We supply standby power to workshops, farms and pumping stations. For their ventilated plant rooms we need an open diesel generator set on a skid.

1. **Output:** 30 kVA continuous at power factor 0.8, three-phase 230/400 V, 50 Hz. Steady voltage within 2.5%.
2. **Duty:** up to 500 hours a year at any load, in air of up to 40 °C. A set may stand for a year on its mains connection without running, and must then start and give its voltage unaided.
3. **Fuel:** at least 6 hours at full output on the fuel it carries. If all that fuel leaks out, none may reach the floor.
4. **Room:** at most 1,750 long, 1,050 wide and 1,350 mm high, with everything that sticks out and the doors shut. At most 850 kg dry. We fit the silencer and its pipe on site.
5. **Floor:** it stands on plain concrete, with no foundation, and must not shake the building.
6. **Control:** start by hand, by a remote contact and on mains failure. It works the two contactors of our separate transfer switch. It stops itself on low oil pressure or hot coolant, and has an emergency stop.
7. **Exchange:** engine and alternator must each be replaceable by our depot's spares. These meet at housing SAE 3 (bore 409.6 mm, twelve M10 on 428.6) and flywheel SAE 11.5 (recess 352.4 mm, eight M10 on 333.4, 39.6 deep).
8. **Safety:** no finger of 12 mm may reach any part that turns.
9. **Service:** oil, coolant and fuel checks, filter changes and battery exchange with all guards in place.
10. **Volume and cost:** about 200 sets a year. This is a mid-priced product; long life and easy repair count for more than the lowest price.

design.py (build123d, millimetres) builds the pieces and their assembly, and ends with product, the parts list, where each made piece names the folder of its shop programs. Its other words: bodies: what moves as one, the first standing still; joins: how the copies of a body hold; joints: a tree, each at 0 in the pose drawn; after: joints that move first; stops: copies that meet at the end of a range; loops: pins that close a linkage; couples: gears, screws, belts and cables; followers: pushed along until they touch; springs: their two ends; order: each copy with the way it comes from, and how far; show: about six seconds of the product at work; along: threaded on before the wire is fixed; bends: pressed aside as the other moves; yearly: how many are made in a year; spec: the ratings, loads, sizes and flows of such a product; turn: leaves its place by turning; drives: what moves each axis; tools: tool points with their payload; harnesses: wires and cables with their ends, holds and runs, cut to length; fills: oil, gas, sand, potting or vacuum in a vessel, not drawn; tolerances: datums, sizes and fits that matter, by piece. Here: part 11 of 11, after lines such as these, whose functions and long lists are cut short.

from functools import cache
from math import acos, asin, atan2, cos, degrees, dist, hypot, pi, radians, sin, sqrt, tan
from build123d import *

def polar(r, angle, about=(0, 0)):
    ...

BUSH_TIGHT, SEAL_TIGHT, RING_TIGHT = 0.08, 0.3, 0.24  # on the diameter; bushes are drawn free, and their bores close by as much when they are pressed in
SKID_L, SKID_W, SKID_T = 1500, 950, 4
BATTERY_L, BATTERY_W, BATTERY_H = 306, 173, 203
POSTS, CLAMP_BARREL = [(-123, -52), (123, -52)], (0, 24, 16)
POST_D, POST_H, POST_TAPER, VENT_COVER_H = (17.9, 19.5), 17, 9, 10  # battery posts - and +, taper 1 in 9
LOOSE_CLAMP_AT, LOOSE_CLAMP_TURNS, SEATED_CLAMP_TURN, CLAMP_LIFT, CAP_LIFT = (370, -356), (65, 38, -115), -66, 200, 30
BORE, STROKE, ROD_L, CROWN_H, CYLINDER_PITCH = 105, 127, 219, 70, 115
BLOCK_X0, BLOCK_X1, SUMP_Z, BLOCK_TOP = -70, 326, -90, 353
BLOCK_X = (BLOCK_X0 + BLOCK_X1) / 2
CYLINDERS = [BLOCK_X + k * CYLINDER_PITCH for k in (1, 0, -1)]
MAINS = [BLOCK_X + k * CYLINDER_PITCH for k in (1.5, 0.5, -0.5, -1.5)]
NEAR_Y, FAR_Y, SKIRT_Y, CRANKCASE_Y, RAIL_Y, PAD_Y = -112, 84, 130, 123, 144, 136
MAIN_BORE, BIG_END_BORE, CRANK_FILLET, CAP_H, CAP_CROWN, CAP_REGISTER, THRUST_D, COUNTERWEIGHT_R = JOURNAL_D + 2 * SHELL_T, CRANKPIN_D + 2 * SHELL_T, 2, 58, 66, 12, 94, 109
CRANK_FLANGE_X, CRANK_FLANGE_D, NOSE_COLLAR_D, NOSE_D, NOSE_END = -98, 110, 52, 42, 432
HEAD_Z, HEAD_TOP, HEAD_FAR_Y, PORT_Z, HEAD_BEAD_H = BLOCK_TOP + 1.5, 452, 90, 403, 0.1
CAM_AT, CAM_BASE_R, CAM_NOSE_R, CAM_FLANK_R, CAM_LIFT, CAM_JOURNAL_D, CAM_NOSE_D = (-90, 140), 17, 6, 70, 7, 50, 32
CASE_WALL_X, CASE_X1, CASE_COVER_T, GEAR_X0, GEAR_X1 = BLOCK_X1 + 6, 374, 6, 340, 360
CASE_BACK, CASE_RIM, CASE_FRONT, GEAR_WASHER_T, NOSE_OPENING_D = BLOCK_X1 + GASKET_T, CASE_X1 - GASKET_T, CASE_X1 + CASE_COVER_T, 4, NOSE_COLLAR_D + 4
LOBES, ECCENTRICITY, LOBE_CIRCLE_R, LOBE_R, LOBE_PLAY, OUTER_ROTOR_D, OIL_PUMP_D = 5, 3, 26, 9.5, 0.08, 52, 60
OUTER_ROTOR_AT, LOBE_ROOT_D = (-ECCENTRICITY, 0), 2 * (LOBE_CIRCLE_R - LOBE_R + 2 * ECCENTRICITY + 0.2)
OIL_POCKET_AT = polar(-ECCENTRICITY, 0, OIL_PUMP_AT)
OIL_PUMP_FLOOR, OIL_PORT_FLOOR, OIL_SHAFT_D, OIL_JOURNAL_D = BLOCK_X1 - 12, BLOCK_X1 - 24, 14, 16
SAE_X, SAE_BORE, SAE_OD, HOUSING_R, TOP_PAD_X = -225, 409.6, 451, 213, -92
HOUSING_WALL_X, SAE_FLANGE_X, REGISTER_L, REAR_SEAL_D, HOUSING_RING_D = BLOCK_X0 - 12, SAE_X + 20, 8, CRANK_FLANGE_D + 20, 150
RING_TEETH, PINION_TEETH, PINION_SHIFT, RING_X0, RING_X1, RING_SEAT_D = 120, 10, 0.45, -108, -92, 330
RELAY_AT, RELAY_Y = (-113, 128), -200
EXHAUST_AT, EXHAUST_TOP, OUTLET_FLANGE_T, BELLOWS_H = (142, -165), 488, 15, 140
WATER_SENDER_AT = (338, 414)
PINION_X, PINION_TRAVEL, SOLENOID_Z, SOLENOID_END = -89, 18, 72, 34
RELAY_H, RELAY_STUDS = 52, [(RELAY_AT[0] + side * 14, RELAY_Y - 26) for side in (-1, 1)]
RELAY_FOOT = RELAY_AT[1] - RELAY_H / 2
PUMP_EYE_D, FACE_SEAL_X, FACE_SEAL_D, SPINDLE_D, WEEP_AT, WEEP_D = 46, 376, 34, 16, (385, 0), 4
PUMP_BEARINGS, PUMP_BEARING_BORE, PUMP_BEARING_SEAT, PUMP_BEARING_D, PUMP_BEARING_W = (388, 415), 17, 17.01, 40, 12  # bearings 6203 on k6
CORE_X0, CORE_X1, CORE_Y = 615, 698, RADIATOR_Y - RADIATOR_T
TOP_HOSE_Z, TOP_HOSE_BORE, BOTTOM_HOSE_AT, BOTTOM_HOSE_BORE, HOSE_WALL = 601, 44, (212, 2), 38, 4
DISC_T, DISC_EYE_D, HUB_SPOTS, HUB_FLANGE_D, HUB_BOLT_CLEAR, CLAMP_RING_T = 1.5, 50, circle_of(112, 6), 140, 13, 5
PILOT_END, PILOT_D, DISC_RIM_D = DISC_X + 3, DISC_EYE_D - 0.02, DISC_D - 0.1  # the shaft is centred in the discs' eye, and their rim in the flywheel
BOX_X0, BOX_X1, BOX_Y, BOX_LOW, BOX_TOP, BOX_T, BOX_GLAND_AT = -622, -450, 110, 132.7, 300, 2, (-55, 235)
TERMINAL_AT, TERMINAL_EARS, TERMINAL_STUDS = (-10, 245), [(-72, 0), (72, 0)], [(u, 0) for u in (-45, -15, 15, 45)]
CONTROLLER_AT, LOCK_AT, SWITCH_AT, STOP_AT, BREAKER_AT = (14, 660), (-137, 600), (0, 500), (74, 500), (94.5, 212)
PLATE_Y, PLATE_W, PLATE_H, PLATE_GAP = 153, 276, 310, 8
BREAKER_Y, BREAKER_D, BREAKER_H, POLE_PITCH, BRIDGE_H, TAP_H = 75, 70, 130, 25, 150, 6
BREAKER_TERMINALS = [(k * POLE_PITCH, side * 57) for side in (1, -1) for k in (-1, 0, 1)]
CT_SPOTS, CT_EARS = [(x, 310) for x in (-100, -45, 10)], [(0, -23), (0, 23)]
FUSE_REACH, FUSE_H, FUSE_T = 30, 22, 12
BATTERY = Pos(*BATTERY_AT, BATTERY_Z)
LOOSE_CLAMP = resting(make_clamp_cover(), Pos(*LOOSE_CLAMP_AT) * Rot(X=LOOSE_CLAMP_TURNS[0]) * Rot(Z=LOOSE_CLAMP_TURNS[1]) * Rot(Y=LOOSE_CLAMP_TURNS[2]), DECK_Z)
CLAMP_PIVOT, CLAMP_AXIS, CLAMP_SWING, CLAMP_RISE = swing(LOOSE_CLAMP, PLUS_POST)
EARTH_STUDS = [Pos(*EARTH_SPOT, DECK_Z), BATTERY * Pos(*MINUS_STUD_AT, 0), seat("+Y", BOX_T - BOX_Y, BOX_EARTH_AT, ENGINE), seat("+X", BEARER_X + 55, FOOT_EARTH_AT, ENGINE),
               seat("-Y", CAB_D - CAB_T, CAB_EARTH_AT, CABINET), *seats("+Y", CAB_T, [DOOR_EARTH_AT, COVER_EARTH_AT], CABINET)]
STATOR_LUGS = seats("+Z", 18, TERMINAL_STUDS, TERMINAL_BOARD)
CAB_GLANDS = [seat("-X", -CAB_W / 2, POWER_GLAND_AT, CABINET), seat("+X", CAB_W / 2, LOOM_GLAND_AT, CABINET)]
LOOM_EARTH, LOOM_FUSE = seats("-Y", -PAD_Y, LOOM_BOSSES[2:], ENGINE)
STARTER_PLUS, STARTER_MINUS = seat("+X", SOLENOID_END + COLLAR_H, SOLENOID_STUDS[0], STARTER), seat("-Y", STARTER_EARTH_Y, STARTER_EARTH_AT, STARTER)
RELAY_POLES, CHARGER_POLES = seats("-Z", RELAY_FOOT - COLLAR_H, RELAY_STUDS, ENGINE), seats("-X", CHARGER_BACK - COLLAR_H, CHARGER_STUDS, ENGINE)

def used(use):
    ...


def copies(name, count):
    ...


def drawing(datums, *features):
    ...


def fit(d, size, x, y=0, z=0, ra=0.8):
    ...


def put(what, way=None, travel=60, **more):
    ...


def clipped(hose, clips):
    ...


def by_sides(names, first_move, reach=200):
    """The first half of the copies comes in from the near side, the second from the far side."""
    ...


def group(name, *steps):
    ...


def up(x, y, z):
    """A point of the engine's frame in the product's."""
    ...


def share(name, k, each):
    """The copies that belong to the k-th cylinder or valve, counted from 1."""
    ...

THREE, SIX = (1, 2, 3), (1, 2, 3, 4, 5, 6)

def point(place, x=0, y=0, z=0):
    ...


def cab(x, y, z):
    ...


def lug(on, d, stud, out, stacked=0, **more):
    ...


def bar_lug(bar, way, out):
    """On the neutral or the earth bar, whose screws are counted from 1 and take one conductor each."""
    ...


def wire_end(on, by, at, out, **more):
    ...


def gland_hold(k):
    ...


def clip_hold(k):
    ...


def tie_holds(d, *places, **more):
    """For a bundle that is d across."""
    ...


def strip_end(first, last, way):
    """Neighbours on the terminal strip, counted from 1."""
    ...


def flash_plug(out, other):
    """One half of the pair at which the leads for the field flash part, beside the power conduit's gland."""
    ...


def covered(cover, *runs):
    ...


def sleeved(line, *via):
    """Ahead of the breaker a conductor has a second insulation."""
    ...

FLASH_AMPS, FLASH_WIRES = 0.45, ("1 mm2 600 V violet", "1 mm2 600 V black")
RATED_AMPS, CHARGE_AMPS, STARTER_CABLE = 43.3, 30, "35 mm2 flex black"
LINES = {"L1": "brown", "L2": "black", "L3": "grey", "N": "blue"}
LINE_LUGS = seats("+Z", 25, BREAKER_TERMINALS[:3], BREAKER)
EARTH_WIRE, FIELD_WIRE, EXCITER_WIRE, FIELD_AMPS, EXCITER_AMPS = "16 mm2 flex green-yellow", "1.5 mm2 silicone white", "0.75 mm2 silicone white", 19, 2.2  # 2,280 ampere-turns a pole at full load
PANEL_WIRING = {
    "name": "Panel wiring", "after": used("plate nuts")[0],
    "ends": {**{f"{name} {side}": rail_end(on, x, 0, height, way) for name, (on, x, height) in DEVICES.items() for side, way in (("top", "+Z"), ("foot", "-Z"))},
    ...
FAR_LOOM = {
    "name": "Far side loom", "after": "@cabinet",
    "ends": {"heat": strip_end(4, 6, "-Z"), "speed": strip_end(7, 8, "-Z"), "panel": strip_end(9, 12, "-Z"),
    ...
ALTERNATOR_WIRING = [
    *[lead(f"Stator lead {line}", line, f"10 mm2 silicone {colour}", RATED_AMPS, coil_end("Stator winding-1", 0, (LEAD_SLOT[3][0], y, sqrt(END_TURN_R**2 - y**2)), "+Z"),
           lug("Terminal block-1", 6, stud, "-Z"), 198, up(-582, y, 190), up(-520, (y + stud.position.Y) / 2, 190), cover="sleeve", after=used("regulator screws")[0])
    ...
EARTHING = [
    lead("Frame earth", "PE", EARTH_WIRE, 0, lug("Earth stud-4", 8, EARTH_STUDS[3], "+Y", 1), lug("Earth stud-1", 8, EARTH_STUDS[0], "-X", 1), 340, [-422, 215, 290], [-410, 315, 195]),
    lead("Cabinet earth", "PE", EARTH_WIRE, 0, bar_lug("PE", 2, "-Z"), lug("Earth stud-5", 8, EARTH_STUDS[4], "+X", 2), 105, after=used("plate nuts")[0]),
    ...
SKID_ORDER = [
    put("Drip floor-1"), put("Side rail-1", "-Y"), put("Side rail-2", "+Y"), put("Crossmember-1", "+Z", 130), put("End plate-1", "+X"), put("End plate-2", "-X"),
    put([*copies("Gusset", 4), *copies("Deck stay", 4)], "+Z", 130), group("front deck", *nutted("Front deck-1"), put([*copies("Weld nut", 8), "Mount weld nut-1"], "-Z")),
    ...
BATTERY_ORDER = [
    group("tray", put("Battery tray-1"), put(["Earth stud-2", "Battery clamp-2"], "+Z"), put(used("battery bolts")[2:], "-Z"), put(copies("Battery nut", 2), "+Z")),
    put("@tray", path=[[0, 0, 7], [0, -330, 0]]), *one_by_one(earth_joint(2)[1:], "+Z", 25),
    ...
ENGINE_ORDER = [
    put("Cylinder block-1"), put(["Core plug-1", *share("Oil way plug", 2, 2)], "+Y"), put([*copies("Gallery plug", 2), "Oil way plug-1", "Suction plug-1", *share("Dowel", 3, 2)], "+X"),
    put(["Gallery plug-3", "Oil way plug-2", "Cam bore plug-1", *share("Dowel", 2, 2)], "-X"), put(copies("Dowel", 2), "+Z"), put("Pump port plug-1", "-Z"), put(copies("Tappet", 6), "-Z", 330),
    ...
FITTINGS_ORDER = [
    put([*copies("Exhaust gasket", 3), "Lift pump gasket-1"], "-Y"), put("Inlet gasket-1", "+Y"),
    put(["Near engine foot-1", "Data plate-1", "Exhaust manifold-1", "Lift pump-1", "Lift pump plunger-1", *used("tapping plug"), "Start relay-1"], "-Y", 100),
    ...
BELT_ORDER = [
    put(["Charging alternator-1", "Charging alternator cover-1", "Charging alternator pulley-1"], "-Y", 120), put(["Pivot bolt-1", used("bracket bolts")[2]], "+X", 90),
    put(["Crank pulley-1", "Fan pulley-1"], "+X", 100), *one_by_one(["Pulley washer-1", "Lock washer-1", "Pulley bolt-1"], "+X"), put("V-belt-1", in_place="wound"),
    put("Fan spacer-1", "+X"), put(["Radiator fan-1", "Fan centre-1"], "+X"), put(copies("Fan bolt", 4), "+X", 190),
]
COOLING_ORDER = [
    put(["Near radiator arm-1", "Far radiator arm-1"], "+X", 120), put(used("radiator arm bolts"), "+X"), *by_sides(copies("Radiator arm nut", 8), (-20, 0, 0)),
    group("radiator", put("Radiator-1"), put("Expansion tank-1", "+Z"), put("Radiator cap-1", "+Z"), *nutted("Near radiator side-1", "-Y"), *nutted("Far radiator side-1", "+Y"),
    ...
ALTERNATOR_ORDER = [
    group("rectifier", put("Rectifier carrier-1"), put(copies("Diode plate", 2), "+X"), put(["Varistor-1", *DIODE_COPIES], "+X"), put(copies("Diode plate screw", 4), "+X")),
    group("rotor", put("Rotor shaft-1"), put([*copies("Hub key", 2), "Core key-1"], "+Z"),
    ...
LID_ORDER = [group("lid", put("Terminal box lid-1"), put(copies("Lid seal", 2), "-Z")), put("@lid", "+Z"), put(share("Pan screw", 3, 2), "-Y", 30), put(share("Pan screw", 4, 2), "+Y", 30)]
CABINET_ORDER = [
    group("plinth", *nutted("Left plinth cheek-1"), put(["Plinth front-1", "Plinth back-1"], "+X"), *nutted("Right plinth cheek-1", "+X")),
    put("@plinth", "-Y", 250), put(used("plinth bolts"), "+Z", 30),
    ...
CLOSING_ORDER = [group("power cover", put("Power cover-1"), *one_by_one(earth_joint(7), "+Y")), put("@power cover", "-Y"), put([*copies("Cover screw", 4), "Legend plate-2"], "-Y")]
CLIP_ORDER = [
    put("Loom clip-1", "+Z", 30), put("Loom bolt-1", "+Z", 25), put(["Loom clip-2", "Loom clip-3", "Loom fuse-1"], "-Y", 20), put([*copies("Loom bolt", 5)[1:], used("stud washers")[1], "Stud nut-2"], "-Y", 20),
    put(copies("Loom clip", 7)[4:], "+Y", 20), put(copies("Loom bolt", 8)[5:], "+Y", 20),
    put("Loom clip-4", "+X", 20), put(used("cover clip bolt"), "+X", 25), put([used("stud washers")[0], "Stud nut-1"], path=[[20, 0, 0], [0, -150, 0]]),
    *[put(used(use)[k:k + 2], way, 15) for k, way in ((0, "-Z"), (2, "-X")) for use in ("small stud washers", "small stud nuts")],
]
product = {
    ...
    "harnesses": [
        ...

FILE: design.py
        {"name": "Engine loom", "after": "@cabinet",
         "ends": {"panel": strip_end(13, 18, "-Z"), "fuse": wire_end("Loom fuse-1", "lead", point(LOOM_FUSE, -FUSE_REACH, -FUSE_H / 2, FUSE_T / 2), "-Z", row=[1, 0, 0], pitch=10),
                  "coil": wire_end("Start relay-1", "spade 6.3", up(RELAY_AT[0], RELAY_STUDS[0][1] + 5, RELAY_FOOT + RELAY_H + 5), "+Y", row=[1, 0, 0], pitch=28),
                  "earth": lug("Loom bolt-4", 6, LOOM_EARTH, (1, 0, 1)),
                  "plus": lug("Starter solenoid cap-1", 8, STARTER_PLUS, (0, 1, 0.7), 1),
                  "charge": lug("Charging alternator cover-1", 6, CHARGER_POLES[0], "-Z"),
                  "field": lug("Charging alternator cover-1", 6, CHARGER_POLES[1], "-Z"),
                  "water": wire_end("Coolant temperature sender-1", "bullet", up(WATER_SENDER_AT[0], -102, WATER_SENDER_AT[1]), "-Y")},
         "holds": {"gland": gland_hold(2), **tie_holds(10, "near strip"), **{f"clip {k}": clip_hold(k) for k in (1, 2, 3, 4)},
                   "conduit end": {"at": [-182, -222, 604], "along": [0.7, 0.55, 0.45]}, "fork": {"at": [300, -215, 720], "along": [-0.8, -0.3, 0.5]}},
         "runs": [["panel", 46, "near strip"], {"via": ["near strip", 260, cab(70, 122, 405), cab(135, 122, 345), "gland"], "cover": "ties"},
                  {"via": ["gland", 112, "conduit end"], "cover": "conduit 23"},
                  *[{"via": via, "cover": "tape"} for via in (["conduit end", 106, [-150, -192, 632], "clip 1"], ["clip 1", 215, [-40, -165, 610], [10, -148, 545], "clip 2"], ["clip 2", 117, "clip 3"],
                                                              ["clip 3", 250, [300, -152, 532], [365, -170, 536], "clip 4"], ["clip 4", 180, [345, -197, 680], "fork"])],
                  ["clip 1", 150, [-70, -170, 650], [-100, -160, 665], "coil"], ["clip 1", 125, [-30, -150, 625], "earth"],
                  ["clip 2", 105, [35, -160, 550], "plus"], ["clip 2", 80, "fuse"],
                  ["fork", 135, [268, -210, 780], "charge"], ["fork", 105, [262, -245, 750], "field"], ["fork", 330, [285, -268, 790], [300, -235, 875], "water"]],
         "wires": [["B+", "plus.1", "fuse.1", "2.5 mm2 black", 5], ["SUPPLY", "fuse.2", "panel.4", "2.5 mm2 black", 5], ["0V", "earth.1", "panel.1", "2.5 mm2 black", 5],
                   ["START", "panel.2", "coil.1", "1 mm2 black", 1], ["0V", "coil.2", "earth.1", "1 mm2 black", 1],
                   ["WATER", "panel.5", "water.1", "1 mm2 grey", 0.1],
                   ["D+", "panel.6", "field.1", "1 mm2 red", 0.2], ["B+", "charge.1", "plus.1", "10 mm2 flex black", CHARGE_AMPS]]},

        {"name": "Power conduit", "after": "@cabinet",
         "ends": {**{f"{line} stud": lug("Terminal block-1", 6, stud, "+Z", 1) for line, stud in zip(LINES, STATOR_LUGS)},
                  "PE stud": lug("Earth stud-3", 8, EARTH_STUDS[2], "-X", 1),
                  **{line: lug(f"Breaker terminal screw-{k}", 6, stud, "+Z") for line, k, stud in zip(LINES, THREE, LINE_LUGS)},
                  "N": bar_lug("N", 1, (-1, 0, 2)), "PE": bar_lug("PE", 1, (-1, 0, 2)),
                  "flash": flash_plug("-Z", "Panel wiring"), "regulator": {"board": "Regulator board-1", "ref": "J3", "out": [0, 0, 1]}},
         "holds": {"box": gland_hold(3), "cabinet": gland_hold(1), **tie_holds(16, "phases")},
         "runs": [*[sleeved(line, f"{line} stud", length, up(-500, TERMINAL_AT[0] + u, BOX_TOP - 15), "box") for line, (u, _), length in zip(LINES, TERMINAL_STUDS, (200, 200, 215, 230))], ["PE stud", 155, "box"],
                  {"via": ["box", 467, [-745, -80, 698], [-797, -165, 625], [-782, -265, 572], "cabinet"], "cover": "conduit 25"},
                  {"via": ["cabinet", 130, "phases"], "cover": "sleeve"},
                  *[sleeved(line, "phases", (395, 400, 425)[k], cab(x, PLATE_Y - 34, z - 25), cab(x, PLATE_Y - 34, z + 25), cab(x + 50, 95 - 10 * (2 - k), 375),
                            cab(BREAKER_AT[0] + BREAKER_TERMINALS[k][0], BREAKER_Y - 25, 325), line) for k, (line, (x, z)) in enumerate(zip(LINES, CT_SPOTS))],
                  sleeved("N", "cabinet", 165, cab(-145, 95, 250), "N"), ["cabinet", 230, cab(-155, 80, 220), "PE"],
                  *covered("sleeve", ["cabinet", 100, "flash"], ["box", 250, up(-570, -30, 250), up(-540, 60, 285), "regulator"])],
         "wires": [*[[line, f"{line} stud.1", f"{line}.1", f"16 mm2 flex {colour}", RATED_AMPS] for line, colour in LINES.items()], ["PE", "PE stud.1", "PE.1", EARTH_WIRE],
                   *[[net, f"flash.{pin}", f"regulator.{pin}", size, FLASH_AMPS] for pin, net, size in zip((1, 2), ("FUEL", "0V"), FLASH_WIRES)]]},
        PANEL_WIRING, FAR_LOOM, *ALTERNATOR_WIRING, *EARTHING,
    ],
    "fills": [{"in": "Sump-1", "of": "mineral oil", "litres": 6}, {"in": "Radiator-1", "of": "water", "litres": 6}],  # water with glycol; filter, galleries and jackets hold more
    "tolerances": {
        "Cylinder block": drawing([(BLOCK_X, RAIL_Y - 2, SUMP_Z), (MAINS[3], 0, MAIN_BORE / 2), (BLOCK_X0, 0, 250)], fit(MAIN_BORE, "H6", MAINS[3]), fit(CAM_JOURNAL_D, "H7", MAINS[0], *CAM_AT),
                                  fit(OIL_PUMP_D, "H7", BLOCK_X1 - 6, *OIL_POCKET_AT), *[fit(BORE, "H6", x, 0, 250, ra=0.4) for x in CYLINDERS]),
        "Oil pump": drawing([(BLOCK_X1, *polar(33, 120, OUTER_ROTOR_AT))], fit(OUTER_ROTOR_D, "H7", BLOCK_X1, *OUTER_ROTOR_AT), fit(OIL_JOURNAL_D, "H7", CASE_WALL_X + 4)),
        "Water pump": drawing([(CASE_BACK, 50, 0), (PUMP_BEARINGS[1], 0, PUMP_BEARING_D / 2)], fit(PUMP_BEARING_D, [-0.025, 0], PUMP_BEARINGS[1]), fit(FACE_SEAL_D, "H7", FACE_SEAL_X + 3)),
        "Flywheel housing": drawing([(BLOCK_X0, 0, 150)], fit(SAE_BORE, "H8", SAE_X + 4, ra=1.6), fit(REAR_SEAL_D, "H8", BLOCK_X0 - 5, ra=1.6)),
        "Flywheel": drawing([(CRANK_FLANGE_X, 0, 28)], fit(RING_SEAT_D + RING_TIGHT, "js7", RING_X0 + 6, ra=1.6)),
        "Coupling disc": drawing([(0, 0, 100)], fit(DISC_EYE_D, "H7", -DISC_T / 2, ra=1.6), fit(DISC_RIM_D, "js7", -DISC_T / 2, ra=1.6)),
        "Ring gear": drawing([(RING_X0, 0, RING_SEAT_D / 2 + 4)], fit(RING_SEAT_D, "JS7", RING_X0 + 6, ra=1.6)),
    },
    "drives": [
        {"joint": "crank", "by": ["Cylinder block-1", "Crankshaft-1"], "rated": 178, "peak": 196, "speed": 9000, "brake": False},  # 3.3 litres at 6.8 bar: 28 kW
        {"joint": "starter", "by": ["Starter motor-1", "Starter shaft-1"], "rated": 14, "peak": 45, "speed": 12000, "brake": False},
        {"joint": "pinion", "by": ["Starter shaft-1", "Starter pinion-1"], "rated": 80, "peak": 150, "speed": 300, "brake": False},  # the starter's solenoid
    ],
    "order": [
        *SKID_ORDER,
        group("power unit", *ENGINE_ORDER, *FITTINGS_ORDER, *BELT_ORDER, *CLIP_ORDER, *ALTERNATOR_ORDER,
              *by_sides(used("beam bolts")[:4], (0, 0, 36)), put(["Cross beam-1", "Alternator riser-1"], "-Z"),
              put([*used("mount nuts")[4:8], *used("beam bolts")[4:]], "-Z"), *by_sides(used("mount nuts")[8:], (0, 0, 20))),
        put("@power unit", "+Z", 200), put(copies("Mount washer", 4), "+Z", 35), put(used("mount nuts")[:4], "+Z", 35),
        *clipped("Suction hose", share("Fuel hose clip", 2, 2)), *clipped("Return hose", share("Fuel hose clip", 3, 2)),
        put(used("fuel line spacers"), "+Z", 20), put("Fuel line clip-1", along="Suction hose-1"), put("Fuel line clip-2", along="Return hose-1"), put(used("fuel line screws"), "+Z", 30),
        *COOLING_ORDER, *CABINET_ORDER, *BATTERY_ORDER, *LID_ORDER, *CLOSING_ORDER,
    ],
    "show": [
        {"move": {"post cap.slide": CAP_LIFT, "plus clamp.slide": CLAMP_LIFT}, "seconds": 0.3},
        {"move": {"post cap.turn": 180, "plus clamp.turn": CLAMP_SWING}, "seconds": 0.4},
        {"move": {"post cap.slide": VENT_COVER_H, "plus clamp.slide": CLAMP_RISE}, "seconds": 0.3},
        {"move": {"control switch": 60}, "seconds": 0.3},
        {"move": {"pinion": PINION_TRAVEL}, "seconds": 0.2},
        {"move": {"crank": 180, "starter": 180 * RING_TEETH / PINION_TEETH}, "seconds": 0.8, "steady": True},
        {"move": {"pinion": 0}, "seconds": 0.1},
        {"move": {"crank": 720, "breaker": 30, "lock": 90}, "seconds": 1, "steady": True},
        {"move": {"crank": 1440, "door": 110}, "seconds": 1.4, "steady": True},
        {"move": {"crank": 2160, "door": 0}, "seconds": 1.4, "steady": True},
        {"move": {"emergency stop": 5, "lock": 0}, "seconds": 0.5},
    ],
    "spec": {
        "size": [1600, SKID_W, None],
        "grams": 710000,
        "volts": 400, "amps": RATED_AMPS, "hz": 50, "watts": 24000, "ka": 0.4, "watts_lost": 3500, "rpm": 1500, "cooling": "IC01", "ip": "IP23",
        "hot": {"Coolant heater-1": 90},  # its sheath, in coolant that its thermostat keeps at 40 C
        "flows": [{"of": "water", "bar": 1, "in": up(CORE_X0 - 20, *BOTTOM_HOSE_AT), "out": up(CORE_X0 - 20, 0, TOP_HOSE_Z), "bore": 4},
                  {"of": "air", "bar": 0.1, "in": up(CYLINDERS[0], NEAR_Y + 5, PORT_Z), "out": up(*EXHAUST_AT, EXHAUST_TOP + BELLOWS_H - 5), "bore": 25}],  # exhaust gas
        "mates": [["Flywheel housing-1", "SAE housing 3"], ["Alternator adaptor-1", "SAE adaptor 3"], ["Flywheel-1", "SAE flywheel 11.5"], ["Coupling disc-1", "SAE disc 11.5"],
                  *[["Battery-1", f"battery post {pole}", point(BATTERY, *spot, BATTERY_H), [0, 0, 1]] for pole, spot in zip("-+", POSTS)],
                  ["Plus post clamp-1", "post clamp +", point(LOOSE_CLAMP), list(Plane(LOOSE_CLAMP).z_dir)],
                  ["DIN rail-1", "DIN rail"], ["Miniature breaker-1", "DIN foot"], ["Emergency stop body-1", "22 mm device"],
                  ["Control door-1", "22 mm hole", cab(STOP_AT[0], 0, STOP_AT[1]), [0, -1, 0]], ["Conduit gland-1", "gland M32", point(CAB_GLANDS[0]), [1, 0, 0]],
                  ["Cabinet shell-1", "gland hole M32", point(CAB_GLANDS[0]), [-1, 0, 0]]],
        "swap": {"pull": [0, -1, 0], "grip": "Battery-1", "release": "Battery clamp-1", "live": False, "tools": True},
    },
}
